Hand-over after my visit to a power utility that serves houses and small farms.

They need a 200 A meter socket: the outdoor wall box that a plug-in electricity meter pushes into. Expect 20,000 a year. Their cover is bought separately and will be fitted to our box. It is a 1.5 mm tray with 12 mm side flanges, hooks in at the top and is sealed below.

**Service:** single phase, three wire, 120/240 V, insulated for 600 V, 10 kA fault. UL 414 temperature rise. Clearance 9.5 mm, creepage 12.7 mm. Neutral bonded to the box.

**Meter (ANSI C12.7):** four upright blades 19 x 2.4 mm, 73 mm apart both ways. Allow 450 N per blade, in or out. Contacts at least 1.6 mm behind the box front.

**Cables:** 6 AWG to 250 kcmil, tightened to 31 N·m, with 150 N sideways while bending. Earth wires 14 to 4 AWG. Supply comes from overhead, or from underground and round to the upper terminals.

**Conduit:** trade sizes 1-1/4 to 2-1/2 through floor, sides and back. The outer floor conduits stand 194 mm apart. Unused entries must resist a 45 N push yet open with hand tools. The overhead hub needs a 60 mm opening and M6 threads on 62 x 50 mm. Many boxes will never get one.

**Size and mass:** at most 500 high, 340 wide and 155 mm deep. At most 6.5 kg without cover, because one person holds it while starting the screws.

**Use:** rain, Type 3R once covered. Linesmen must see which contacts stay live with the meter out. A burnt contact must be replaceable from the front, with the box on the wall.

**Cost:** works cost under 40 dollars.

We press, fold, weld and paint sheet metal. Suppliers cover machining, castings, forgings, mouldings in plastic and rubber, extrusions, springs, plating, turned parts and fasteners.

## Design

**What the brief turns into**

- Each pole carries 200 A through cable, terminal, contact and blade, and back out the same way.
- Pulling the meter loads each side of the box with 2 x 450 = 900 N.
- A terminal screw puts 31 N·m on its support. A 150 N cable pull 40 mm from the terminal's fixing gives only 6 N·m, so the screw governs.
- A 250 kcmil conductor is about 14.6 mm across, and 6 AWG about 4.7 mm.

**1. A wide box, so an underground cable can loop up**

The box is 304 mm wide over its walls. The upper lugs' outer corners lie 74 mm from the centre line, which leaves 77 mm to each side wall. A 220 mm box would leave about 35 mm, too little to turn a heavy cable. The full 340 mm would add 16 mm a side, and steel the cost aim doesn't want.

The lugs' tangs point outward at 45 degrees, so their cable bores slant too, and both ends are open. An underground cable passes outside the lower lug and enters the upper one with a 45 degree turn. An overhead cable enters the other end with the same turn. An upright bore would have the lower lug straight below it.

**2. A folded shell with a separate roof and floor**

A one-piece drawn box can't take the inward steps along its front edges in the same stroke. I fold back and sides from one sheet and weld on a cap and a bottom.

All three are galvanised steel DX51D, 1.5 mm, painted after welding. Their 0.34 m² weighs 0.34 x 1.5 x 7.85 = 4.0 kg. At 2 mm it would be 5.3 kg, and with about 1.5 kg of contents the box would miss 6.5 kg. Stainless would go against the cost aim.

The side walls step in 3 mm over the front 13.5 mm to take the cover's 12 mm flanges. The cap's front skirt leaves 2.5 mm for the cover to tuck behind. The cap laps outside the walls, the bottom sits inside them, and open back corners drain.

The bottom's front flange carries an eye for the seal. Without it anyone could open the cover and reach the live jaws. The eye is a tongue 16 mm wide, folded forward to stand 14 mm out through a slot in the cover. Its 6 mm hole begins 4 mm out, which leaves the 1.5 mm cover 2.5 mm of play behind the seal.

**3. Conduit entries that open ring by ring**

Six places (three in the floor, one in each side, one in the back) carry rings of 75, 63, 50 and 44 mm. Each circle is lanced except for two opposite ties. These are 8, 7, 6 and 5 mm wide from the outside in, so the slug goes first. Floor centres are 97 mm apart, which puts the outer pair at 194 mm.

**4. A hub opening that is also a finished roof**

The 60 mm opening stands on a seat 2.5 mm above the roof, clear of running water. Four clinch nuts take the hub. Until one is fitted, a die-cast plate covers opening and nuts. A thumb screw and a channel-shaped bar pull it down from inside, so it can't be undone from outside.

**5. Two insulating blocks instead of one base**

One base for four poles would have to be replaced whole. Two mirrored blocks, each with a line and a load pole, come out separately and leave the middle free for the neutral.

They are compression moulded in BMC, a glass-filled polyester. Each has one M5 screw, at 900 / 14.2 = 63 MPa in a pull. Two cones 96 mm apart sit in pits of the back wall and take 31 / 0.096 = 323 N each from the lug screw's torque.

**6. Aluminium lugs, keyed deep into the block**

The lugs are 6061-T6, sawn from an extrusion that already has the 16 mm cable bore, then drilled, tapped and tinned. Copper lugs of this size would weigh over three times as much and cost more. At the bolt hole the tang has (25 - 6.6) x 6 = 110 mm², or 1.8 A/mm².

The M14 x 1.5 screw is 20 mm long. It reaches 6 AWG, and on 250 kcmil it still holds nearly four threads.

A rib under the tang, 25 long and 12 mm deep, carries the torque into the block, with 6 x 31,000 / (12 x 25²) = 25 MPa at its ends. The pocket's thin wall stands 1.2 mm off the tang, so it takes no load.

**7. Copper jaws backed by steel**

Each jaw is a U of 1.5 x 20 mm copper, its ends folded back into two leaves 1.6 mm apart. A 2.4 mm blade spreads each leaf 0.4 mm.

- The two legs have 60 mm², or 3.3 A/mm². The loss is about 0.55 W a jaw: 2 x 100² x 1.72e-8 x 0.048 / 30e-6.
- Phosphor bronze springs better but conducts about 15% as well. Four such jaws would give off some 15 W.
- A hardened C45 clip behind the leaves adds the spring. I expect about 105 N a leaf, to be tested.

**8. A contact bolt that clamps only metal**

Plastic in a bolted current joint creeps and lets it loosen. The jaw bolt therefore clamps sleeve, tang, jaw and spring clip. The sleeve is 16 mm long and the block's floor 14.9 mm. A disc spring in the 1.1 mm difference draws the lug onto its seat.

**9. A neutral that ties the blocks together**

One extruded aluminium connector takes both neutral cables. Hooks along its foot drop behind a rail on each block, so the blocks can't spread. A steel strip support bonds it to the box. Earth wires have their own small connector on the back wall.

**10. Red guards on the line jaws only**

The upper jaws stay live with the meter out. Red flame-retardant polycarbonate guards clip over those two.

**Making 20,000 a year**

- Body, bottom, clamp bar: progressive die; body and bottom are finished on the brake. One thickness, with forms clear of bends.
- Cap: notched blank formed in one stroke, then trimmed and pierced.
- Jaws, jaw springs, neutral support: strip folded on a multi-slide.
- Blocks: compression moulds; cored from behind, 0.5 degree draft.
- Lugs and neutral: extruded, sawn, drilled and tapped, tinned; the neutral is also milled. The ground connector is sawn from extruded bar.
- Closure plate die cast; guards injection moulded; labels die cut.
- Bought: all screws, nuts, washers, sleeves and disc springs.

**Assembly**

1. Press the clinch nuts into the cap. Weld bottom and cap to the body. Paint, masking threads and bonding seats.
2. Fit the ground connector and the two spare screws.
3. On the bench, build each block with lugs, jaws, springs and nuts, bolted from behind.
4. Screw in both blocks.
5. Bolt the neutral to its support, hook it over the rails and screw it to the wall.
6. Start the lug and wire screws; clip on the guards.
7. Fit the closure plate, bar and thumb screw, then the labels.

**Check against the brief**

- Size: met. 445 high over the closure plate, 307.6 wide over the cap, 148.5 mm deep from the wall bosses to the tip of the seal's eye.
- Mass: met. Nominally 5 kg; the pieces add up nearer 5.5 kg.
- Blade spacing 73 x 73 mm: met.
- Contacts behind the front: met. Jaws 6.5 mm, guards 5 mm.
- Cover: met at the sides and top. Below, met only for a cover with an 18 x 5 mm slot on the centre line, its middle 14.5 mm above the box's underside. The brief doesn't place a slot, and a cover without this one won't close over the eye, so it must be settled with the utility before release.
- Cable range: met at both ends. The 16 mm bore takes the 14.6 mm cable, and the screw goes down to less than 2 mm above the floor, against 4.7 mm for 6 AWG.
- Earth wires: 4 AWG met, 5.9 mm across in a 6.5 mm bore. The grip on 14 AWG is to be tested, since the screw stops 1.4 mm above the bore's floor and the wire is 1.6 mm. If it slips, the wire screw needs a dog point, which reaches lower.
- Conduit sizes, 194 mm spacing, hub pattern (M6 on 62 x 50 mm): met.
- Clearance and creepage: met inside the box. The closest path, from a load lug to the neutral's screw standing out on a 250 kcmil cable, is about 20 mm. Recheck with the cover on.
- Neutral bonded, live contacts marked: met.
- Replacement from the front: met. With the cables out, two support screws free the neutral, then one screw frees a block.
- 450 N, 31 N·m and 150 N loads: to be tested.
- Temperature rise, 10 kA, 600 V insulation, 45 N push, opening the entries with hand tools, Type 3R: to be tested.
- Works cost: not costed. Suppliers' prices and our own press, weld and paint times must be added up against the 40 dollars before release. Aluminium lugs, coated mild steel and sawn extrusions serve it.

**Trade-offs I accept**

- There is no gasket; rain protection depends on laps, drains and the cover.
- The socket is no switch, so the meter must be pulled with the load off.
- Either block can come out only after the neutral.
- The jaws run at the highest current density of all our parts.

design.py (build123d, millimetres) builds the pieces and their assembly, and ends with product, the parts list, where each made piece names the folder of its shop programs. Its other words: bodies: what moves as one, the first standing still; joins: how the copies of a body hold; joints: a tree, each at 0 in the pose drawn; order: each copy with the way it comes from, and how far; show: about six seconds of the product at work; stands: false if it is held, hung or bolted down; mounted: what a wall, door or bench holds; comes_out: pulls right out; carries: the load of its use; yearly: how many are made in a year; spec: the ratings, loads, sizes and flows of such a product; tools: tool points with their payload.

FILE: design.py
"""Four-jaw meter socket, 200 A, 600 V, with its cover off. Pieces on the back wall have Y up and Z out of the wall."""
from math import cos, radians, sin, tan

from build123d import *


# Enclosure
T, BEND_R = 1.5, 1.5
HEIGHT, WIDTH, DEPTH = 435, 304, 128  # depth from the inside of the back wall
BODY_H = HEIGHT - T - BEND_R
JOG, JOG_AT, JOG_ANGLE = 3, 114.5, 25  # step for the cover's flanges
TUCK, TUCK_FROM = 10, 405  # top corners cut back, so that the cover swings in under the cap
PIP_D, PIP_H, COVER_PIP = 3, 0.8, (123, 308)  # depth, height
BOSS_D, BOSS_H, WALL_HOLE = 17, 5, 7
BOSSES = [(x, y) for x in (-63.5, 63.5) for y in (41, 395.5)]
NEST = 0.3  # play of cap and bottom on the side walls
SKIRT, CAP_FRONT, CAP_BACK = 17, 132, 3 * T  # the cover has 2.5 behind the front skirt
SEAM, SEAM_FROM = 1.5, 4.5  # the corners are closed down past the top of the walls
WELD_D, WELD_DENT, CAP_WELDS, CAP_WELD_DOWN = 4, 0.2, (12, 95), 10
DIMPLE_D, DIMPLE_AT, FLOOR_WELDS = 6, 423, [(depth, 8) for depth in (18, 89)]  # dimples that the welds are made on
HUB_D, HUB_AT, PLATFORM, PLATFORM_R, PLATFORM_H = 60, 45, (83, 72), 8, 2.5  # the hub's seat stands above the water on the roof
HUB_NUTS = [(x, y - HUB_AT) for x in (-31, 31) for y in (-25, 25)]
FLANGE, FLANGE_FROM, FLANGE_TO, FLANGE_GAP = 12.5, 6.5, 106, 0.5
EYE_W, EYE_OUT, EYE_UP, EYE_R, EYE_HOLE, EYE_HOLE_OUT = 16, 14, 16, 4, 6, 7  # takes the seal in front of the cover
SCALLOP_R, SCALLOP_DIP = 70, 5.5
LABEL_W, LABEL_H, LABEL_T, LABEL_R = 63, 86, 0.2, 2
LABEL_IN, LABEL_OUT = (60, 362), (58, 374)  # depth, height

# Knockouts for conduit of trade size 2-1/2, 2, 1-1/2 and 1-1/4. Each circle is lanced but for two ties, and the ties narrow toward the slug
KO_CUT, KO_TILT = 0.05, 2  # paint seals the cuts
KO_RINGS = [  # diameter, ties from and to, and each half's fold and tilt; the halves are tilted where they were stepped
    (75, (-6.8, 1.2), (-6.8, KO_TILT), (1.2, KO_TILT)),
    (63, (-4.1, 2.9), (-6.8, KO_TILT), (2.9, 0)),
    (50, (-1.4, 4.6), (-6.8, KO_TILT), (4.6, 3)),
    (44, (-0.4, 4.6), (-8.5, 0), (6.3, 0))]
KO_BACK, KO_SIDE, KO_FLOOR = 57, (52, 54), [(x, -52) for x in (-97, 0, 97)]
KO_SMALL = [(22, 10.6, 2.5, (-47.5, -19)), (6.4, 2.9, 6, (136.5, -12))]  # trade size 1/2, and for the earth wire: diameter, fold of its one tie, tilt, place

# Jaws: ANSI C12.7 socket meter, upright blades 19 x 2.4, 73 apart
CENTRE, JAW_PITCH = 223, 73
POLE = JAW_PITCH / 2
JAW_T, JAW_R, JAW_B, JAW_H, JAW_LEAN = 1.5, 1.5, 20, 32.5, 1.5
CROWN_AT, MOUTH_ANGLE = 5, 10
JAW_GAP, LEAF_L = 1.6, 8  # the blade spreads each leaf 0.4 against about 105 N
JAW_PIP_AT, PIP_HOLE, PIP_HOLE_DEEP = 7, 3.1, 2  # two pips under the foot key the jaw upright on its lug
SPRING_T, SPRING_R, SPRING_B, SPRING_LEAN, SPRING_FLARE, SPRING_FREE = 0.8, 1.2, 18, 14, 3, 1  # steel spring behind the leaves
GUARD_W, GUARD_B, GUARD_L, GUARD_WALL, GUARD_FACE = 20, 24.4, 14.5, 1.2, 1.5
GUARD_FLAT, GUARD_PEAK = 15, 1.2
GUARD_SLOT, GUARD_NOTCH, GUARD_WINDOW = 5.4, 3, 2.5  # the notch is as wide as a tab with its slits
TAB_W, TAB_ROOT, TAB_SLIT, TAB_BEVEL = 11.8, 3, 1, (0.8, 1.6)  # spring tabs in the guard's ends; their bevels lead the blade in
BARB_W, BARB_H, BARB_L, BARB_UNDER = 1.4, 1.7, 3.5, 1.8

# Lugs for 6 AWG to 250 kcmil
LUG_ANGLE, LUG_W, LUG_TAIL, LUG_END, TANG = 45, 25, 10, 40, 6
LUG_HEAD, LUG_SIDE, LUG_DEEP, LUG_FACE = 22, 21, 26.5, 89
BORE_D, BORE_DEEP, BORE_AT = 16, 15.5, LUG_END - LUG_HEAD / 2
SET_D, SET_PITCH, SET_L, SET_HEX, SET_POINT, SET_SINK = 14, 1.5, 20, 8, 2.5, 15  # long enough to keep its thread on 6 AWG
KEY_W, KEY_H, KEY_R, KEY_NECK = 4.8, 12, 0.6, 8  # a rib under the tang's tail takes the screw's torque deep into the block
FLANK_GAP = 1.2  # the tang swings clear of the pocket wall's thin tip while the rib takes up its play
SLEEVE_D, SLEEVE_L = 10, 16  # the jaw bolt clamps metal only: sleeve, tang, jaw and spring
DISC_D, DISC_T, DISC_H = 20, 0.8, 1.1  # round the sleeve, pressed from 1.35: it draws the lug onto its seat with 500 N
M4_CLEAR, M5_CLEAR, M6_CLEAR, PLAY, WIDE_PLAY = 4.5, 5.5, 6.6, 0.2, 0.3
NUT_W, NUT_H, CLINCH_HOLE = 10, 5, 8.7
DISHED_T, LARGE_D, LARGE_T = {4: 1, 5: 1.2, 6: 1.5}, 17, 3  # washers

# Blocks: outlines of the upper half at the wall, x from the middle of the box
DRAFT, BLOCK_H, BLOCK_END, SEAT, FLOOR = 0.5, 88.5, 56.8, LUG_FACE - TANG, SLEEVE_L - DISC_H
BLOCK_HALF = [(23.7, 11), (16.3, 16), (16.3, BLOCK_END), (40.5, BLOCK_END), (52.8, 44.5), (52.8, 12), (50.5, 11)]
LEDGES = [(15, 60), (12, 42.5), (10, 32)]  # inner edge, height
BUTTRESS_X, BUTTRESS_Y, BUTTRESS_H = 60, 16, 36
PANELS, PANEL_DEEP, PANEL_RIM = [(24, 35), (38, 49)], 4, 3  # sunk in the buttress
PAD_HALF, PAD_TOP, PAD_UNDER, PAD_ROOT = [(24.5, 9.6), (50, 9.6), (60, 7.6)], 91.5, 84, 70
FINS, FIN_T = [(25, 55, 7.9, 94.5), (21, 51.5, 15.5, 95.5)], 2.2  # from x, to x, y, top
RECESS_FROM, PEGS, PEG_D, PEG_TOP = 26.5, [(-10.5, 10.3), (-10.5, -7)], 3.4, 94.5
WELL_D, FIFTH_D, FIFTH_AT = 11, 4, 50.8
WELL_FLOOR, WELL_T, WELL_CORE = 51, 8, 8
PIT_D, PIT_H = 5, 2.5  # two cones on each block sit in blind pits of the back wall and keep it from turning
TENON_D, TENON_H, TENONS = PIT_D + 2 * (PIT_H - PLAY), 2.2, [(15.5, y) for y in (-48, 48)]
PITS = [(s * x, CENTRE + y) for s in (-1, 1) for x, y in TENONS]
CORE = [(21, 19), (30, 10), (46, 10), (48, 16), (48, 42.5), (38.5, 52), (21, 52)]
LEDGE_CORES = [(20, 27, 20, 54), (15, 27, 40, 27)]  # from x, to x, half length, height
RIB_L, RIB_W, RIB_H = 10, 2.6, 1.2  # pressed into the back wall, they lead the blocks to their places
RIBS = [(s * x, CENTRE + y, s * a) for s in (-1, 1) for x, y, a in ((51, 60, 0), (52.2, -49.5, LUG_ANGLE))]

# Neutral, its bonding support, and the ground connector
NEUTRAL_AT, NEUTRAL_L, NEUTRAL_W, NEUTRAL_H, NEUTRAL_FACE = 218, 57, 27, 28, 71
NEUTRAL_SCREW, LAND = 17.5, 1
NEUTRAL_FOOT, HOOK_T, HOOK_H = (30, 8), 1.6, 3.5  # the foot hooks behind a rail on each block: the three bear torque as one frame
RAIL_FROM, RAIL_TO, RAIL_TOP = 10, 13.5, 46
WINDOW_W, WINDOW_L, WINDOW_R = 18, 12.5, 3  # round corners
KEEL, BOND_AT = 5, 8  # two bonding screws come from behind and stay out of the bore
SUPPORT_T, SUPPORT_W, SUPPORT_TOP, SUPPORT_L, SUPPORT_HOLE = 2, 18, 44, 86, 35
SUPPORT_H = NEUTRAL_FACE - NEUTRAL_H - KEEL
GROUND_AT, GROUND_L, GROUND_W, GROUND_H, GROUND_PITCH = (-71, 144.5), 29, 9, 12, 9
WIRE_D, WIRE_AT, WIRE_SCREW_L, WIRE_SCREW_UP = 6.5, 4.5, 12, 3  # 14 to 4 AWG
GROUND_PIPS = [(GROUND_AT[0] + s * (GROUND_L / 2 - PIP_D), GROUND_AT[1] + (GROUND_W + PIP_D) / 2 + WIDE_PLAY) for s in (-1, 1)]  # against turning
BLOCK_SCREWS = [(x, CENTRE) for x in (-POLE, POLE)]
SUPPORT_SCREWS = [(0, NEUTRAL_AT + y) for y in (-SUPPORT_HOLE, SUPPORT_HOLE)]
SPARE_SCREWS = [(132, y) for y in (212, 238)]
TAPPED = [(5, at) for at in BLOCK_SCREWS + SUPPORT_SCREWS + SPARE_SCREWS] + [(4, GROUND_AT)]
COLLAR_H = {4: 1.5, 5: 1.7}  # four full threads; they and the seats of support and ground connector stay bare of paint

# Hub closure
PLATE_L, PLATE_W, PLATE_H, PLATE_RIM, PLATE_WALL = 89, 78, 10, 2, 2.5
PLATE_BOSS_D, PLATE_BOSS_DOWN, PLATE_TAP, PLATE_DRILL = 13, 8, 11, 15
BAR_L, BAR_W, BAR_H = 96, 22, 9
THUMB_W, THUMB_H, THUMB_L, THUMB_TURN = 12, 12, 12, 20

# Worked-out sizes, and middle lines of the bent sections
SIDE, LIP, M = (WIDTH - T) / 2, (WIDTH - T) / 2 - JOG, T / 2
CAP_HALF = WIDTH / 2 + NEST + T
JAW_RISE = JAW_H - 2 * (JAW_T + JAW_R)
JAW_FOOT = CROWN_AT + JAW_RISE * tan(radians(JAW_LEAN))
JAW_RUN = [  # each bend and the straight after it: leg, mouth, leaf
    (90 + JAW_LEAN, JAW_RISE / cos(radians(JAW_LEAN))),
    (180 - JAW_LEAN - MOUTH_ANGLE, (CROWN_AT - JAW_R - JAW_T - JAW_GAP / 2) / sin(radians(MOUTH_ANGLE))),
    (MOUTH_ANGLE, LEAF_L)]
SPRING_REACH = NUT_W / 2 + (2 * SPRING_R + SPRING_T) * cos(radians(SPRING_LEAN)) - SPRING_R - SPRING_T - JAW_T - JAW_GAP / 2
SPRING_RUN = [(90 + SPRING_LEAN, SPRING_REACH / sin(radians(SPRING_LEAN))), (-2 * SPRING_LEAN, SPRING_FLARE)]


def both_sides(half):
    return [(-x, y) for x, y in half[::-1]] + half


def channel(start, end, height):
    return [(start + M, height), (start + M, M), (end - M, M), (end - M, height)]


BODY_LINE = both_sides([(SIDE, -M), (SIDE, JOG_AT - JOG / tan(radians(JOG_ANGLE))), (LIP, JOG_AT), (LIP, DEPTH)])
BOTTOM_ACROSS, BOTTOM_ALONG = channel(T + NEST - WIDTH / 2, WIDTH / 2 - T - NEST, FLANGE), channel(-DEPTH, 0, FLANGE)
BOTTOM_HALF, BACK_FLANGE_HALF = LIP - M - FLANGE_GAP, WIDTH / 2 - T - FLANGE_FROM
EYE_LINE = [(M - DEPTH, FLANGE / 2), (M - DEPTH, EYE_UP - M), (-DEPTH - EYE_OUT, EYE_UP - M)]
BAR_LINE = channel(-BAR_W / 2, BAR_W / 2, BAR_H)
SUPPORT_LINE = both_sides([((SUPPORT_TOP - SUPPORT_T) / 2, SUPPORT_H - SUPPORT_T / 2), ((SUPPORT_TOP - SUPPORT_T) / 2, SUPPORT_T / 2), (SUPPORT_L / 2, SUPPORT_T / 2)])
UP, DOWN = (Align.CENTER, Align.CENTER, Align.MIN), (Align.CENTER, Align.CENTER, Align.MAX)
FLIP = Rot(180, 0, 0)


def bent(line, plane, length, t=T, r=BEND_R):
    """Sheet bent along a middle line."""
    with BuildSketch(plane) as section:
        with BuildLine():
            FilletPolyline(*line, radius=r + t / 2)
        trace(line_width=t)
    extrude(section.sketch, length, dir=plane.z_dir)


def clip(foot, run, width, t, r):
    """A U of strip: a flat foot, then bends and straights by turns."""
    with BuildSketch(Plane.XZ) as section:
        with BuildLine():
            straight = Line((0, t / 2), (foot, t / 2))
            for turn, length in run:
                arc = JernArc(straight @ 1, straight % 1, r + t / 2, turn)
                straight = Line(arc @ 1, arc @ 1 + (arc % 1) * length)
        trace(line_width=t)
        mirror(about=Plane.YZ)
    extrude(section.sketch, width / 2, both=True)


def drafted(points, z0, z1, taper=DRAFT):
    with BuildSketch(Plane.XY.offset(z0)) as outline:
        Polygon(*points, align=None)
    extrude(outline.sketch, z1 - z0, dir=(0, 0, 1), taper=taper)


def rectangle(x0, x1, y0, y1):
    return [(x0, y0), (x1, y0), (x1, y1), (x0, y1)]


def emboss(place, length, width, height):
    """Raised along Z of a place on the sheet's face."""
    for down, mode in ((0, Mode.ADD), (T, Mode.SUBTRACT)):
        with BuildSketch(place * Pos(0, 0, -down)) as foot:
            Circle(width / 2 + height) if length == width else SlotOverall(length + 2 * height, width + 2 * height)
        extrude(foot.sketch, height, taper=45, mode=mode)


def half_shear(place, d, height):
    with Locations(place):
        Cylinder(d / 2, height, align=UP)
    with Locations(place * Pos(0, 0, -T)):
        Cylinder(d / 2, height, align=UP, mode=Mode.SUBTRACT)


def collar(place, d, height):
    with Locations(place):
        Cylinder((d + T) / 2, height, align=UP)
        Cylinder(d / 2, 2 * (height + T), mode=Mode.SUBTRACT)


def tilted(folds, end):
    """The face of a sheet that takes a new tilt at each fold."""
    points = [(next(iter(folds)), 0)]
    for (x, tilt), to in zip(folds.items(), [*folds, end][1:]):
        points.append((to, points[-1][1] + abs(to - x) * tan(radians(tilt))))
    return points


def lanced(place, d, ties, left, right):
    """A disc cut free but for its ties."""
    face = tilted(left, -d)[::-1] + tilted(right, d)
    with BuildPart(mode=Mode.PRIVATE) as disc:
        with BuildSketch(Plane.XZ):
            Polygon(*face, *[(x, z - T) for x, z in face[::-1]], align=None)
        extrude(amount=d, both=True)
        with BuildSketch():
            Polygon(*rectangle(*ties, -d, d), align=None)
            Circle(d / 2, mode=Mode.INTERSECT)
            Circle(d / 2 - KO_CUT)
        extrude(amount=2 * T, both=True, mode=Mode.INTERSECT)
    with Locations(place):
        Cylinder(d / 2, 4 * T, mode=Mode.SUBTRACT)
        add(disc.part)


def knockout(place):
    left, right = {}, {}
    for d, ties, (left_fold, left_tilt), (right_fold, right_tilt) in KO_RINGS:
        left[left_fold], right[right_fold] = left_tilt, right_tilt
        lanced(place, d, ties, left, right)


def make_body():
    with BuildPart() as body:
        bent(BODY_LINE, Plane.XZ.offset(-BODY_H), BODY_H)
        with BuildSketch(Plane.YZ):
            Polygon((TUCK_FROM, DEPTH), (BODY_H, DEPTH - TUCK), (BODY_H, DEPTH), align=None)
        extrude(amount=WIDTH, both=True, mode=Mode.SUBTRACT)
        for x, y in BOSSES:
            emboss(Pos(x, y, -T) * Rot(180, 0, 0), BOSS_D, BOSS_D, BOSS_H)
        with Locations(*BOSSES):
            Cylinder(WALL_HOLE / 2, 4 * BOSS_H, mode=Mode.SUBTRACT)
        for x, y, angle in RIBS:
            emboss(Pos(x, y) * Rot(0, 0, angle), RIB_L, RIB_W, RIB_H)
        for d, (x, y) in TAPPED:
            collar(Pos(x, y, -T) * Rot(180, 0, 0), d, COLLAR_H[d])
        for x, y in PITS:
            emboss(Pos(x, y, -T) * FLIP, PIT_D, PIT_D, PIT_H)
        emboss(Pos(0, DIMPLE_AT, -T) * FLIP, DIMPLE_D, DIMPLE_D, CAP_BACK - 2 * T)
        for x, y in GROUND_PIPS:
            half_shear(Pos(x, y), PIP_D, PIP_H)
        knockout(Pos(0, KO_BACK))
        for s in (-1, 1):
            knockout(Pos(s * (SIDE - M), KO_SIDE[1], KO_SIDE[0]) * Rot(0, -s * 90, 0))
            half_shear(Pos(s * (LIP + M), COVER_PIP[1], COVER_PIP[0]) * Rot(0, s * 90, 0), PIP_D, PIP_H)
            for depth, y in FLOOR_WELDS:
                emboss(Pos(s * (SIDE - M), y, depth) * Rot(0, -s * 90, 0), WELD_D, WELD_D, NEST)
    return body.part


def cap_outside(height):
    """Lies on its top, skirts up."""
    with BuildPart() as outside:
        with Locations((0, (CAP_BACK - CAP_FRONT) / 2)):
            Box(2 * CAP_HALF, CAP_FRONT + CAP_BACK, height, align=UP)
        fillet(outside.edges().group_by(Axis.Z)[0] + outside.edges().filter_by(Axis.Z), BEND_R + T)
        with BuildSketch(Pos(0, -HUB_AT) * FLIP):
            RectangleRounded(*PLATFORM, PLATFORM_R)
        extrude(amount=PLATFORM_H, taper=45)
        fillet(outside.edges().group_by(Axis.Z)[0], BEND_R + T)
        fillet(outside.faces().filter_by(Plane.XY).sort_by(Axis.Z)[1].inner_wires()[0].edges(), BEND_R)
    return outside.part


SEAMS = [rectangle(y, y + SEAM, SEAM_FROM, SKIRT) for y in (BEND_R + T - CAP_FRONT, CAP_BACK - BEND_R - T - SEAM)]


def make_cap():
    with BuildPart() as cap:
        add(cap_outside(SKIRT))
        offset(amount=-T, openings=cap.faces().sort_by(Axis.Z)[-1])
        with BuildSketch(Plane.YZ):
            for seam in SEAMS:
                Polygon(*seam, align=None)
        extrude(amount=WIDTH, both=True, mode=Mode.SUBTRACT)
        with Locations((0, -HUB_AT)):
            Hole(HUB_D / 2)
        with Locations(*HUB_NUTS):
            Hole(CLINCH_HOLE / 2)
        with Locations(*[(x, -depth, CAP_WELD_DOWN) for x in (-CAP_HALF, CAP_HALF) for depth in CAP_WELDS]):
            Cylinder(WELD_D / 2, 2 * WELD_DENT, rotation=(0, 90, 0), mode=Mode.SUBTRACT)
    return cap.part


def make_bottom():
    with BuildPart() as bottom:
        bent(BOTTOM_ALONG, Plane.YZ.offset(-BOTTOM_HALF), 2 * BOTTOM_HALF)
        with Locations(*[(s * (BACK_FLANGE_HALF + FLANGE_FROM / 2), 0) for s in (-1, 1)]):  # drains at the back corners
            Box(FLANGE_FROM, 2 * (T + BEND_R + FLANGE_GAP), FLANGE, align=UP, mode=Mode.SUBTRACT)
        bent(BOTTOM_ACROSS, Plane.XZ.offset(FLANGE_FROM), FLANGE_TO - FLANGE_FROM)
        with Locations((0, -KO_SIDE[0], FLANGE - SCALLOP_DIP + SCALLOP_R)):  # room for conduit locknuts
            Cylinder(SCALLOP_R, WIDTH, rotation=(0, 90, 0), mode=Mode.SUBTRACT)
        with Locations((0, 0, FLANGE - SCALLOP_DIP + SCALLOP_R)):
            Cylinder(SCALLOP_R, 4 * T, rotation=(90, 0, 0), mode=Mode.SUBTRACT)
        bent(EYE_LINE, Plane.YZ.offset(-EYE_W / 2), EYE_W)
        fillet(bottom.edges().filter_by(Axis.Z).group_by(Axis.Y)[0], EYE_R)
        with Locations((0, -DEPTH - EYE_HOLE_OUT, EYE_UP)):
            Cylinder(EYE_HOLE / 2, 4 * T, mode=Mode.SUBTRACT)
        for x, y in KO_FLOOR:
            knockout(Pos(x, y, T))
        for d, fold, tilt, (x, y) in KO_SMALL:
            lanced(Pos(x, y, T), d, (-d, -fold), {-d / 2: 0}, {-fold: tilt})
    return bottom.part


def plate_hollow():
    with BuildPart() as hollow:
        with BuildSketch():
            Rectangle(PLATE_L - 2 * PLATE_RIM, PLATE_W - 2 * PLATE_RIM)
        extrude(amount=PLATE_H - PLATE_WALL, taper=45)
        fillet(hollow.edges().group_by(Axis.Z)[1] + hollow.edges().group_by(Axis.Z)[2], 1)
    return hollow.part


def make_closure_plate(tapped=True):
    with BuildPart() as plate:
        with BuildSketch():
            Rectangle(PLATE_L, PLATE_W)
        extrude(amount=PLATE_RIM, taper=2)
        extrude(plate.faces().sort_by(Axis.Z)[-1], PLATE_H - PLATE_RIM, taper=45)
        add(plate_hollow(), mode=Mode.SUBTRACT)
        ceiling = Plane.XY.offset(PLATE_H - PLATE_WALL).rotated((180, 0, 0))
        for angle in (0, 90):  # crossed ribs centre it in the hub opening
            with BuildSketch(ceiling):
                Rectangle(HUB_D - PLAY, PLATE_WALL, rotation=angle)
            extrude(amount=PLATE_H - PLATE_WALL, taper=3)
        with BuildSketch(ceiling):
            Circle(PLATE_BOSS_D / 2)
        extrude(amount=PLATE_H - PLATE_WALL + PLATE_BOSS_DOWN, taper=2)
        fillet(plate.edges().filter_by_position(Axis.Z, ceiling.origin.Z - 0.01, ceiling.origin.Z + 0.01).filter_by(lambda e: min(abs(e.center().X), abs(e.center().Y)) < PLATE_BOSS_D / 2), 0.8)
        with Locations((0, 0, -PLATE_BOSS_DOWN)):
            if tapped:
                Cylinder(3, PLATE_TAP, align=UP, mode=Mode.SUBTRACT)
                Cylinder(2.5, PLATE_DRILL, align=UP, mode=Mode.SUBTRACT)
            else:
                Cone(2.4, 1.8, PLATE_DRILL - 0.5, align=UP, mode=Mode.SUBTRACT)
    return plate.part


def make_clamp_bar():
    with BuildPart() as bar:
        bent(BAR_LINE, Plane.YZ.offset(-BAR_L / 2), BAR_L)
        Cylinder(M6_CLEAR / 2, 4 * T, mode=Mode.SUBTRACT)
    return bar.part


def block_cores():
    """The hollows that open toward the wall."""
    with BuildPart() as cores:
        drafted(CORE, 0, SEAT - FLOOR)
        for x0, x1, half, height in LEDGE_CORES:
            drafted(rectangle(x0, x1, -half, half), 0, height)
        mirror(about=Plane.XZ)
        with BuildSketch(), Locations((POLE, 0)):
            Circle(WELL_CORE / 2)
        extrude(amount=WELL_FLOOR - WELL_T, taper=DRAFT)
        for y0, y1 in PANELS:
            drafted(rectangle(BUTTRESS_X - PANEL_DEEP, BUTTRESS_X + PANEL_DEEP, y0, y1), 0, BUTTRESS_H - PANEL_RIM)
    return cores.part


def make_right_block():
    def whole(half):
        return [(x, -y) for x, y in half] + half[::-1]

    seat = Pos(POLE, POLE, SEAT) * Rot(0, 0, LUG_ANGLE)
    with BuildPart() as pocket:  # for the tang, its key and the sleeve
        with BuildSketch(seat):
            with Locations((-LUG_TAIL - PLAY, 0)):
                Rectangle(LUG_END, LUG_W + 2 * WIDE_PLAY, align=(Align.MIN, Align.CENTER))
            Rectangle(LUG_END, LUG_W + 2 * FLANK_GAP, align=(Align.MIN, Align.CENTER))
        extrude(amount=TANG, taper=-1)
        drafted(rectangle(RECESS_FROM, BUTTRESS_X, POLE - LUG_W / 2, POLE + LUG_W / 2), SEAT, LUG_FACE, -1)
        for x, y in PEGS:  # they flank the tang's tail
            with BuildSketch(Pos(POLE + x, POLE + y, SEAT)):
                Circle(PEG_D / 2)
            extrude(amount=TANG, taper=1, mode=Mode.SUBTRACT)
        with BuildSketch(seat):
            with Locations((KEY_W / 2 - LUG_TAIL, 0)):
                RectangleRounded(KEY_W + 2 * PLAY, LUG_W + 2 * WIDE_PLAY, KEY_R)
            Rectangle(LUG_TAIL - KEY_W, KEY_NECK, align=(Align.MAX, Align.CENTER))
        extrude(amount=KEY_H + 0.5, dir=(0, 0, -1), taper=DRAFT)
        with BuildSketch(seat):
            Circle(SLEEVE_D / 2 + WIDE_PLAY)
        extrude(amount=FLOOR, dir=(0, 0, -1), taper=DRAFT)
        mirror(about=Plane.XZ)
    with BuildPart() as block:
        drafted(whole(PAD_HALF), PAD_ROOT, PAD_TOP)
        split(bisect_by=Plane((PAD_HALF[-1][0], 0, PAD_UNDER), z_dir=(-1, 0, 1)))
        drafted(whole(BLOCK_HALF), 0, BLOCK_H)
        for x, height in LEDGES:
            drafted(rectangle(x, POLE, -BLOCK_END, BLOCK_END), 0, height)
        drafted(rectangle(POLE, BUTTRESS_X, BUTTRESS_Y, BLOCK_END), 0, BUTTRESS_H)
        drafted(rectangle(RAIL_FROM, RAIL_TO, *[NEUTRAL_AT - CENTRE + s * NEUTRAL_L / 2 for s in (-1, 1)]), 0, RAIL_TOP)
        with Locations(*TENONS):
            Cone(TENON_D / 2 - TENON_H, TENON_D / 2, TENON_H, align=DOWN)
        for s in (-1, 1):
            for x0, x1, y, top in FINS:  # they lengthen the creepage from line to load
                drafted(rectangle(x0, x1, s * y - FIN_T / 2, s * y + FIN_T / 2), BLOCK_H, top, 2)
        add(pocket.part, mode=Mode.SUBTRACT)
        with Locations(*[(POLE + x, s * (POLE + y), SEAT) for x, y in PEGS for s in (-1, 1)]):
            Cone(PEG_D / 2, PEG_D / 2 - 0.3, PEG_TOP - SEAT, align=UP)
        fillet(block.edges().filter_by(GeomType.CIRCLE).group_by(Axis.Z)[-1], 1)
        for x, d, depth in ((POLE, WELL_D, PAD_TOP - WELL_FLOOR), (FIFTH_AT, FIFTH_D, 2 * FIFTH_D)):
            with BuildSketch(Pos(x, 0, PAD_TOP) * Rot(180, 0, 0)):
                Circle(d / 2)
            extrude(amount=depth, taper=DRAFT, mode=Mode.SUBTRACT)
        with Locations((POLE, 0, WELL_FLOOR)):
            Cylinder(M5_CLEAR / 2, WELL_T, align=DOWN, mode=Mode.SUBTRACT)
        add(block_cores(), mode=Mode.SUBTRACT)
    return block.part


def make_left_block():
    return mirror(make_right_block(), Plane.YZ)


def lug_section():
    neck, key, lean = LUG_END - LUG_HEAD, KEY_W - LUG_TAIL, KEY_H * tan(radians(DRAFT))
    with BuildSketch() as section:
        with BuildLine():
            Polyline((neck, -LUG_SIDE), (neck, -TANG), (key, -TANG), (key - lean, -TANG - KEY_H), (lean - LUG_TAIL, -TANG - KEY_H), (-LUG_TAIL, -TANG), (-LUG_TAIL, 0), (LUG_END, 0), (LUG_END, -LUG_SIDE))
            ThreePointArc((LUG_END, -LUG_SIDE), (BORE_AT, -LUG_DEEP), (neck, -LUG_SIDE))
        make_face()
        fillet(section.vertices().sort_by_distance((neck, -TANG))[0], 1)
        with Locations((BORE_AT, -BORE_DEEP)):
            Circle(BORE_D / 2, mode=Mode.SUBTRACT)
    return section.sketch


def make_lug():
    with BuildPart() as lug:
        with BuildSketch(Plane.XZ):
            add(lug_section())
        extrude(amount=LUG_W / 2, both=True)
        Hole(M6_CLEAR / 2, TANG)
        with PolarLocations(JAW_PIP_AT, 4, LUG_ANGLE):  # one pair for each hand
            Hole(PIP_HOLE / 2, PIP_HOLE_DEEP)
        with Locations((BORE_AT, 0)):
            CounterSinkHole(SET_D / 2, SET_SINK / 2, BORE_DEEP, 90)
    return lug.part


def make_jaw():
    with BuildPart() as jaw:
        clip(JAW_FOOT, JAW_RUN, JAW_B, JAW_T, JAW_R)
        Hole(M6_CLEAR / 2, JAW_T)
        for y in (-JAW_PIP_AT, JAW_PIP_AT):
            half_shear(Pos(0, y) * FLIP, PIP_D, PIP_H)
    return jaw.part


def make_jaw_spring():
    """Its arms press the leaves together and keep the square nut from turning."""
    with BuildPart() as spring:
        clip(NUT_W / 2, SPRING_RUN, SPRING_B, SPRING_T, SPRING_R)
        Hole(M6_CLEAR / 2, SPRING_T)
    return spring.part


def guard_outline(inset=0):
    x, y = GUARD_W / 2, GUARD_B / 2
    half = [(GUARD_FLAT / 2, y), (x, y - GUARD_PEAK), (x, GUARD_PEAK - y), (GUARD_FLAT / 2, -y)]
    with BuildSketch() as outline:
        Polygon(*both_sides(half), align=None)
        offset(amount=-inset)
    extrude(outline.sketch, GUARD_L - GUARD_FACE if inset else GUARD_L, dir=(0, 0, 1), taper=DRAFT)


def guard_hollow():
    with BuildPart() as hollow:
        guard_outline(GUARD_WALL)
        fillet(hollow.edges().group_by(Axis.Z)[1] + hollow.edges().group_by(Axis.Z)[2].filter_by(Axis.Y), 0.4)
    return hollow.part


def guard_window():
    """The blade's slot; its wide ends free the tabs, and their barbs from the mould."""
    inside, wide = GUARD_B - 2 * GUARD_WALL, TAB_W + 2 * TAB_SLIT
    with BuildPart() as window:
        with Locations((0, 0, GUARD_L)):
            Box(GUARD_SLOT, inside, GUARD_FACE, align=DOWN)
            with GridLocations(0, inside - GUARD_WINDOW, 1, 2):
                Box(wide, GUARD_WINDOW, GUARD_FACE + BARB_UNDER, align=DOWN)
            with GridLocations(0, inside, 1, 2):
                Box(wide, 2 * GUARD_WALL, GUARD_NOTCH, align=DOWN)
        with BuildSketch(Plane.XY.offset(TAB_ROOT)), GridLocations(TAB_W + TAB_SLIT, inside, 2, 2):
            Rectangle(TAB_SLIT, 2 * GUARD_WALL)
        extrude(amount=GUARD_L - TAB_ROOT, taper=-DRAFT)
        with Locations((0, 0, TAB_ROOT)), GridLocations(TAB_W + TAB_SLIT, inside, 2, 2):
            Cylinder(TAB_SLIT / 2, 2 * GUARD_WALL, rotation=(90, 0, 0))
        with BuildSketch(Plane.YZ), Locations((0, GUARD_L - GUARD_NOTCH)):
            Polygon(*both_sides([(inside / 2 - PLAY + TAB_BEVEL[0], 0), (inside / 2 - PLAY, -TAB_BEVEL[1])]), align=None)
            Rectangle(inside - 2 * GUARD_WINDOW, GUARD_L, mode=Mode.SUBTRACT)
        extrude(amount=GUARD_SLOT / 2, both=True)
    return window.part


def make_guard():
    wall, catch = GUARD_B / 2 - GUARD_WALL, GUARD_L - GUARD_FACE - BARB_UNDER
    with BuildPart() as guard:
        guard_outline()
        chamfer(guard.edges().group_by(Axis.Z)[-1].filter_by(Axis.Y), 1)
        add(guard_hollow(), mode=Mode.SUBTRACT)
        add(guard_window(), mode=Mode.SUBTRACT)
        with BuildSketch(*[Plane.YZ.offset(s * CROWN_AT) for s in (-1, 1)]):  # barbs under the jaw's crowns
            Polygon((wall, catch), (wall - BARB_H, catch), (wall - BARB_H, catch - 0.5), (wall, catch - BARB_L), align=None)
            mirror(about=Plane.YZ)
        extrude(amount=BARB_W / 2, both=True)
    return guard.part


def neutral_section():
    with BuildSketch() as section:
        with Locations((0, -NEUTRAL_H)):
            Rectangle(NEUTRAL_W, NEUTRAL_H - LAND, align=(Align.CENTER, Align.MIN))
            Rectangle(*NEUTRAL_FOOT, align=(Align.CENTER, Align.MIN))
            Rectangle(NEUTRAL_FOOT[0] - 2 * HOOK_T, HOOK_H, align=(Align.CENTER, Align.MIN), mode=Mode.SUBTRACT)
        Rectangle(WINDOW_W, NEUTRAL_H + KEEL, align=(Align.CENTER, Align.MAX))
        with Locations((0, -BORE_DEEP)):
            Circle(BORE_D / 2, mode=Mode.SUBTRACT)
    return section.sketch


def make_neutral():
    with BuildPart() as neutral:
        with BuildSketch(Plane.XZ):
            add(neutral_section())
        extrude(amount=NEUTRAL_L / 2, both=True)
        with BuildSketch():
            RectangleRounded(WINDOW_W, WINDOW_L, WINDOW_R)
        extrude(amount=-BORE_DEEP, mode=Mode.SUBTRACT)
        with Locations((0, 0, -BORE_DEEP)), GridLocations(0, 2 * BOND_AT, 1, 2):
            Cylinder(3, NEUTRAL_H, align=DOWN, mode=Mode.SUBTRACT)
        with GridLocations(0, 2 * NEUTRAL_SCREW, 1, 2):
            CounterSinkHole(SET_D / 2, SET_SINK / 2, BORE_DEEP, 90)
    return neutral.part


def make_support():
    with BuildPart() as support:
        bent(SUPPORT_LINE, Plane.XZ.offset(-SUPPORT_W / 2), SUPPORT_W, SUPPORT_T, SUPPORT_T)
        with GridLocations(2 * SUPPORT_HOLE, 0, 2, 1):
            Cylinder(M5_CLEAR / 2, 2 * SUPPORT_T, mode=Mode.SUBTRACT)
        with GridLocations(2 * BOND_AT, 0, 2, 1):
            Hole(M6_CLEAR / 2)
    return support.part


def make_ground_bar():
    with BuildPart() as bar:
        Box(GROUND_L, GROUND_W, GROUND_H, align=UP)
        with Locations((0, 0, GROUND_H)):
            Hole(M4_CLEAR / 2)
            with GridLocations(2 * GROUND_PITCH, 0, 2, 1):
                Hole(3, GROUND_H - WIRE_AT)
        with Locations((0, 0, WIRE_AT)), GridLocations(2 * GROUND_PITCH, 0, 2, 1):
            Cylinder(WIRE_D / 2, GROUND_W, rotation=(90, 0, 0), mode=Mode.SUBTRACT)
    return bar.part


def make_label():
    with BuildPart() as label:
        with BuildSketch():
            RectangleRounded(LABEL_W, LABEL_H, LABEL_R)
        extrude(amount=LABEL_T)
    return label.part


def shank(d, length):
    Cylinder(d / 2, length - 0.6, align=DOWN)
    with Locations((0, 0, -length)):
        Cone(d / 2 - 0.6, d / 2, 0.6, align=UP)


def make_pan_screw(d, length):
    head, height = {4: (8, 3.1), 5: (9.5, 3.7)}[d]
    with BuildPart() as screw:
        Cylinder(head / 2, height, align=UP)
        fillet(screw.edges().group_by(Axis.Z)[-1], height / 2)
        with Locations((0, 0, height)):
            for angle in (0, 90):
                Box(d, d / 5, height / 2, rotation=(0, 0, angle), align=DOWN, mode=Mode.SUBTRACT)
        shank(d, length)
    return screw.part


def make_cap_screw(length):
    with BuildPart() as screw:
        Cylinder(5, 6, align=UP)
        with BuildSketch(Plane.XY.offset(6)):
            RegularPolygon(2.5, 6, major_radius=False)
        extrude(amount=-3.3, mode=Mode.SUBTRACT)
        shank(6, length)
    return screw.part


def make_set_screw(d, length, key, point):
    with BuildPart() as screw:
        Cylinder(d / 2, length, align=DOWN)
        chamfer(screw.edges().group_by(Axis.Z)[0], point)
        chamfer(screw.edges().group_by(Axis.Z)[-1], 0.8)
        with BuildSketch():
            RegularPolygon(key / 2, 6, major_radius=False)
        extrude(amount=-key, mode=Mode.SUBTRACT)
    return screw.part


def make_thumb_screw():
    with BuildPart() as screw:
        Cylinder(THUMB_W / 2, 1.5, align=UP)
        with BuildSketch(Plane.XZ):
            Rectangle(THUMB_W, THUMB_H - THUMB_W / 2, align=(Align.CENTER, Align.MIN))
            with Locations((0, THUMB_H - THUMB_W / 2)):
                Circle(THUMB_W / 2)
        extrude(amount=1.2, both=True)
        shank(6, THUMB_L)
    return screw.part


def make_square_nut():
    with BuildPart() as nut:
        Box(NUT_W, NUT_W, NUT_H, align=UP)
        Hole(3)
    return nut.part


def make_clinch_nut():
    with BuildPart() as nut:
        Cylinder(5.5, 4, align=UP)
        Cylinder(CLINCH_HOLE / 2, 0.9, align=DOWN)
        Hole(3)
    return nut.part


def make_washer(bore, d, t):
    with BuildPart() as washer:
        Cylinder(d / 2, t, align=UP)
        Hole(bore / 2)
    return washer.part


def make_dished_washer(size):
    """Flat, as its screw presses it."""
    return make_washer(*{4: (4.3, 9), 5: (5.3, 11), 6: (6.4, 14)}[size], DISHED_T[size])


def make_disc_spring():
    inner, outer = (SLEEVE_D + PLAY) / 2, DISC_D / 2
    with BuildPart() as disc:
        with BuildSketch(Plane.XZ):
            Polygon((inner, 0), (outer, DISC_H - DISC_T), (outer, DISC_H), (inner, DISC_T), align=None)
        revolve()
    return disc.part


def wall(x, y, z=0, angle=0):
    """A place on the back wall: across, up, and out from it."""
    return Rot(90, 0, 0) * Pos(x, y, z) * Rot(0, 0, angle)


# Line left, line right, load left, load right
POLES = [(sx * POLE, CENTRE + sy * POLE, sy * (90 - sx * LUG_ANGLE)) for sy in (1, -1) for sx in (-1, 1)]
LUG_SCREWS = [(x + BORE_AT * cos(radians(a)), y + BORE_AT * sin(radians(a)), LUG_FACE) for x, y, a in POLES]
LUG_SCREWS += [(0, NEUTRAL_AT + s * NEUTRAL_SCREW, NEUTRAL_FACE) for s in (1, -1)]
WIRE_SCREWS = [(GROUND_AT[0] + s * GROUND_PITCH, GROUND_AT[1], GROUND_H + WIRE_SCREW_UP) for s in (-1, 1)]
BAR_Z, SLEEVE_Z, BOND_Z = HEIGHT - T - BAR_H, SEAT - SLEEVE_L, SUPPORT_H - SUPPORT_T

if __name__ == "__main__":
    lug, jaw, guard, label = make_lug(), make_jaw(), make_guard(), make_label()
    spring, nut, lug_screw = make_jaw_spring(), make_square_nut(), make_set_screw(SET_D, SET_L, SET_HEX, SET_POINT)
    assembly = Compound(children=[
        wall(0, 0) * make_body(),  # Body-1
        Pos(0, 0, HEIGHT) * Rot(0, 180, 0) * make_cap(),  # Cap-1
        *[Pos(x, y, HEIGHT + PLATFORM_H - T) * FLIP * make_clinch_nut() for x, y in HUB_NUTS],  # Clinch nut
        Pos(0, 0, 0) * make_bottom(),  # Bottom-1
        Pos(0, -HUB_AT, HEIGHT) * make_closure_plate(),  # Closure plate-1
        Pos(0, -HUB_AT, BAR_Z) * make_clamp_bar(),  # Clamp bar-1
        Pos(0, -HUB_AT, BAR_Z) * FLIP * Rot(0, 0, THUMB_TURN) * make_thumb_screw(),  # Thumb screw-1
        wall(0, CENTRE) * make_left_block(),  # Left block-1
        wall(0, CENTRE) * make_right_block(),  # Right block-1
        *[wall(x, y, WELL_FLOOR) * make_pan_screw(5, 55) for x, y in BLOCK_SCREWS],  # Block screw
        *[wall(x, y, LUG_FACE, a) * lug for x, y, a in POLES],  # Lug
        *[wall(x, y, LUG_FACE) * jaw for x, y, _ in POLES],  # Jaw
        *[wall(x, y, LUG_FACE + JAW_T) * spring for x, y, _ in POLES],  # Jaw spring
        *[wall(x, y, LUG_FACE + JAW_T + SPRING_T) * nut for x, y, _ in POLES],  # Jaw nut
        *[wall(x, y, SLEEVE_Z) * make_washer(6.4, SLEEVE_D, SLEEVE_L) for x, y, _ in POLES],  # Sleeve
        *[wall(x, y, SLEEVE_Z) * make_disc_spring() for x, y, _ in POLES],  # Disc spring
        *[wall(x, y, SLEEVE_Z) * FLIP * make_washer(6.4, LARGE_D, LARGE_T) for x, y, _ in POLES],  # Large washer
        *[wall(x, y, SLEEVE_Z - LARGE_T) * FLIP * make_dished_washer(6) for x, y, _ in POLES],  # Dished washer
        *[wall(x, y, SLEEVE_Z - LARGE_T - DISHED_T[6]) * FLIP * make_cap_screw(35) for x, y, _ in POLES],  # Jaw bolt
        *[wall(x, y, LUG_FACE + JAW_H + GUARD_FACE - GUARD_L) * guard for x, y, _ in POLES[:2]],  # Guard
        *[wall(*at) * lug_screw for at in LUG_SCREWS],  # Lug screw
        wall(0, NEUTRAL_AT, 0, 90) * make_support(),  # Neutral support-1
        *[wall(x, y, SUPPORT_T) * make_dished_washer(5) for x, y in SUPPORT_SCREWS],  # Support washer
        *[wall(x, y, SUPPORT_T + DISHED_T[5]) * make_pan_screw(5, 8) for x, y in SUPPORT_SCREWS],  # Support screw
        wall(0, NEUTRAL_AT, NEUTRAL_FACE) * make_neutral(),  # Neutral connector-1
        *[wall(0, NEUTRAL_AT + y, BOND_Z) * FLIP * make_dished_washer(6) for y in (-BOND_AT, BOND_AT)],  # Bonding washer
        *[wall(0, NEUTRAL_AT + y, BOND_Z - DISHED_T[6]) * FLIP * make_cap_screw(12) for y in (-BOND_AT, BOND_AT)],  # Bonding screw
        *[wall(x, y) * make_pan_screw(5, 6) for x, y in SPARE_SCREWS],  # Spare screw
        wall(*GROUND_AT) * make_ground_bar(),  # Ground connector-1
        wall(*GROUND_AT, GROUND_H) * make_dished_washer(4),  # Ground washer-1
        wall(*GROUND_AT, GROUND_H + DISHED_T[4]) * make_pan_screw(4, 16),  # Ground screw-1
        *[wall(*at) * make_set_screw(6, WIRE_SCREW_L, 3, 0.6) for at in WIRE_SCREWS],  # Wire screw
        wall(SIDE - M, LABEL_IN[1], LABEL_IN[0]) * Rot(0, -90, 0) * label,  # Label-1
        wall(SIDE + M, LABEL_OUT[1], LABEL_OUT[0]) * Rot(0, 90, 0) * label,  # Label-2
    ])

FRONT, BEHIND, ABOVE, BELOW = [0, -1, 0], [0, 1, 0], [0, 0, 1], [0, 0, -1]
TERMINALS = ["line left", "line right", "load left", "load right", "line neutral", "load neutral"]
EARTHS = ["earth left", "earth right"]
# Degrees of a screw: off its thread, clear of the bore, down on a thin cable, at its end
OFF, OPEN, CLAMPED, SHUT = (360 * mm / SET_PITCH for mm in (-SET_L, BORE_DEEP - BORE_D / 2 - SET_L, 1, 1.8))
WIRE_OFF, WIRE_OPEN, WIRE_SHUT = (360 * mm for mm in (WIRE_SCREW_UP - WIRE_SCREW_L, -5, 0.3))
SHEET = {"material": "galvanised steel DX51D", "finish": "#99a19f paint"}
TINNED = {"material": "aluminium 6061-T6", "finish": "tin"}
YELLOW = {"material": "steel", "finish": "brass"}  # yellow zinc plate
SPRUNG = {"material": "spring steel", "finish": "zinc steel"}
BLOCK = {"material": "BMC", "finish": "#585c63 plastic"}


def copies(name, *numbers):
    return [f"{name}-{n}" for n in numbers]


def thread(male, d, pitch, z):
    return [{"male": male, "d": d, "pitch": pitch, "from": [0, 0, 0], "to": [0, 0, z]}]


def pole(side, line, load):
    both = (line, load)
    steps = [("Lug", both, FRONT), ("Jaw", both, FRONT)]
    steps += [(name, [n], way) for name in ("Jaw spring", "Jaw nut") for n, way in ((line, ABOVE), (load, BELOW))]
    steps += [(name, both, BEHIND) for name in ("Sleeve", "Disc spring", "Large washer", "Dished washer", "Jaw bolt")]
    return {"group": side, "steps": [{"put": [f"{side} block-1"]}] + [{"put": copies(name, *numbers), "from": way, "travel": 100} for name, numbers, way in steps]}


product = {
    "name": "Meter socket, 200 A",
    "yearly": 20000,
    "pieces": {
        "Body": {"folder": "body", **SHEET},
        "Cap": {"folder": "cap", **SHEET},
        "Bottom": {"folder": "bottom", **SHEET},
        "Closure plate": {"folder": "closure_plate", "material": "aluminium A380", "finish": "aluminium"},
        "Clamp bar": {"folder": "clamp_bar", "material": "galvanised steel DX51D", "finish": "zinc steel"},
        "Left block": {"folder": "left_block", **BLOCK},
        "Right block": {"folder": "right_block", **BLOCK},
        "Lug": {"folder": "lug", **TINNED},
        "Jaw": {"folder": "jaw", "material": "copper ETP", "finish": "tin"},  # half-hard strip; its two legs have 60 mm2
        "Jaw spring": {"folder": "jaw_spring", "material": "steel C45", "finish": "zinc steel"},
        "Guard": {"folder": "guard", "material": "PC V0", "finish": "#d0202c plastic"},
        "Neutral connector": {"folder": "neutral", **TINNED},
        "Neutral support": {"folder": "support", "material": "galvanised steel DX51D", "finish": "zinc steel"},
        "Ground connector": {"folder": "ground_bar", **TINNED},
        "Label": {"folder": "label", "material": "polyester film", "finish": "#e4e5e8 plastic"},
        "Lug screw": {"bought": "socket set screw M14 x 1.5 x 20, tinned aluminium", **TINNED, "grams": 6, "threads": thread(True, SET_D, SET_PITCH, -SET_L)},
        "Thumb screw": {"bought": "spade thumb screw M6 x 12 with shoulder, zinc plated", "material": "steel", "finish": "zinc steel", "grams": 6, "threads": thread(True, 6, 1, -THUMB_L)},
        "Jaw nut": {"bought": "square nut M6, DIN 557, zinc plated", "material": "steel", "finish": "zinc steel", "grams": 3, "threads": thread(False, 6, 1, NUT_H)},
        "Dished washer": {"bought": "conical spring washer M6, DIN 6796", **SPRUNG, "grams": 1.4},
        "Bonding washer": {"bought": "conical spring washer M6, DIN 6796", **SPRUNG, "grams": 1.4},
        "Support washer": {"bought": "conical spring washer M5, DIN 6796", **SPRUNG, "grams": 0.7},
        "Ground washer": {"bought": "conical spring washer M4, DIN 6796", **SPRUNG, "grams": 0.4},
        "Disc spring": {"bought": "disc spring DIN 2093 B, 20 x 10.2 x 0.8, 748 N", "material": "spring steel 51CrV4", "finish": "phosphated, dark grey", "grams": 1.46},
        "Sleeve": {"bought": "spacer sleeve 10 x 6.4 x 16, zinc plated", "material": "steel", "finish": "zinc steel", "grams": 5.8},
        "Large washer": {"bought": "heavy washer M6, DIN 7349, 17 x 3, zinc plated", "material": "steel", "finish": "zinc steel", "grams": 4.6},
        "Jaw bolt": {"bought": "ISO4762 M6x35", "finish": "zinc steel"},
        "Bonding screw": {"bought": "ISO4762 M6x12", "finish": "zinc steel"},
        "Clinch nut": {"bought": "CLINCH M6", "finish": "zinc steel"},
        "Block screw": {"bought": "ISO7045 M5x55", "finish": "zinc steel"},
        "Support screw": {"bought": "ISO7045 M5x8", "finish": "zinc steel"},
        "Spare screw": {"bought": "ISO7045 M5x6", **YELLOW},  # for the insulated neutral of a variant
        "Ground screw": {"bought": "ISO7045 M4x16", **YELLOW},
        "Wire screw": {"bought": "ISO4026 M6x12", "finish": "zinc steel"},
    },
    "bodies": {"box": ["Body-1"], **{name: [f"Lug screw-{n}"] for n, name in enumerate(TERMINALS, 1)}, **{name: [f"Wire screw-{n}"] for n, name in enumerate(EARTHS, 1)}},
    "joins": [["Cap-1", "Body-1", "weld"], ["Bottom-1", "Body-1", "weld"],  # spot welds
              ["Label-1", "Body-1", "glue"], ["Label-2", "Body-1", "glue"],  # self-adhesive
              ["Guard-1", "Jaw-1", "snap"], ["Guard-2", "Jaw-2", "snap"], *[[nut, "Cap-1", "press"] for nut in copies("Clinch nut", 1, 2, 3, 4)]],
    "joints": [{"name": name, "type": "screw", "on": "box", "moves": name, "at": [x, -z, y], "axis": BEHIND, "pitch": pitch, "range": turns, "comes_out": True}
               for names, places, pitch, turns in ((TERMINALS, LUG_SCREWS, SET_PITCH, [OFF, SHUT]), (EARTHS, WIRE_SCREWS, 1, [WIRE_OFF, WIRE_SHUT]))
               for name, (x, y, z) in zip(names, places)],
    "order": [
        {"put": ["Body-1"]},
        {"put": ["Bottom-1"], "from": BELOW, "travel": 30},
        {"group": "Roof", "steps": [{"put": ["Cap-1"]}, {"put": copies("Clinch nut", 1, 2, 3, 4), "from": BELOW, "travel": 30}]},
        {"put": ["@Roof"], "from": ABOVE, "travel": 30},
        {"put": ["Ground connector-1"], "from": FRONT, "travel": 140},
        {"put": ["Ground washer-1"], "from": FRONT, "travel": 140},
        {"put": ["Ground screw-1", "Spare screw-1", "Spare screw-2"], "from": FRONT, "travel": 140},
        pole("Left", 1, 3),
        {"put": ["@Left"], "from": FRONT, "travel": 140},
        pole("Right", 2, 4),
        {"put": ["@Right"], "from": FRONT, "travel": 140},
        {"put": ["Block screw-1", "Block screw-2"], "from": FRONT, "travel": 140},
        {"group": "Neutral", "steps": [{"put": ["Neutral connector-1"]}] + [
            {"put": put, "from": BEHIND, "travel": 50} for put in (["Neutral support-1"], copies("Bonding washer", 1, 2), copies("Bonding screw", 1, 2))]},
        *[{"put": put, "from": FRONT, "travel": 140} for put in (["@Neutral"], copies("Support washer", 1, 2), copies("Support screw", 1, 2))],
        {"put": copies("Lug screw", 1, 2, 3, 4, 5, 6) + copies("Wire screw", 1, 2), "from": FRONT, "travel": 140},
        {"put": ["Guard-1", "Guard-2"], "from": FRONT, "travel": 30},
        {"put": ["Closure plate-1"], "from": ABOVE, "travel": 20},
        {"put": ["Clamp bar-1"], "path": [[0, 0, -30], [0, -110, 0]]},
        {"put": ["Thumb screw-1"], "path": [[0, 0, -30], [0, -110, 0]]},
        {"put": ["Label-1"], "path": [[-20, 0, 0], [0, -110, 0]]},
        {"put": ["Label-2"], "from": [1, 0, 0], "travel": 20},
    ],
    "show": [
        {"move": dict.fromkeys(TERMINALS, OPEN) | dict.fromkeys(EARTHS, WIRE_OPEN), "seconds": 2},
        {"move": dict.fromkeys(TERMINALS[:2], CLAMPED), "seconds": 1.4},
        {"move": dict.fromkeys(TERMINALS[2:4], CLAMPED), "seconds": 1.4},
        {"move": dict.fromkeys(TERMINALS[4:], CLAMPED) | dict.fromkeys(EARTHS, 0), "seconds": 1.4},
    ],
    "stands": False,
    "mounted": ["Body-1"],
    "carries": [{"on": copies("Jaw", 1, 2, 3, 4), "newtons": 450, "way": way} for way in (BEHIND, FRONT)],  # pushing the meter in, pulling it out
    "spec": {
        "volts": 600, "amps": 200, "hz": 60, "ka": 10, "watts_lost": 13, "bil_kv": 6, "cooling": "AN", "grams": 5000,
        "ip": 14,
        "size": [305, 148, None],  # across the walls; the cap laps over them
        "mates": [[name, "socket meter blade 19 x 2.4"] for name in copies("Jaw", 1, 2, 3, 4)]
        + [[name, "cable 250 kcmil"] for name in copies("Lug", 1, 2, 3, 4) + ["Neutral connector-1"]]
        + [[name, "conduit 2-1/2"] for name in ("Body-1", "Bottom-1")] + [["Cap-1", "conduit hub 2"]],
        "swap": {"pull": FRONT, "grip": "Right block-1", "release": ["Support screw-1", "Support screw-2", "Neutral connector-1", "Block screw-2"], "live": False, "tools": True},  # the neutral comes out with its support, then the block
        "loads": [{"joint": name, "newton_metres": 31} for name in TERMINALS]
        + [{"on": "Lug-2", "newtons": 150, "way": [1, 0, 0]}],  # bending a cable into place
    },
}
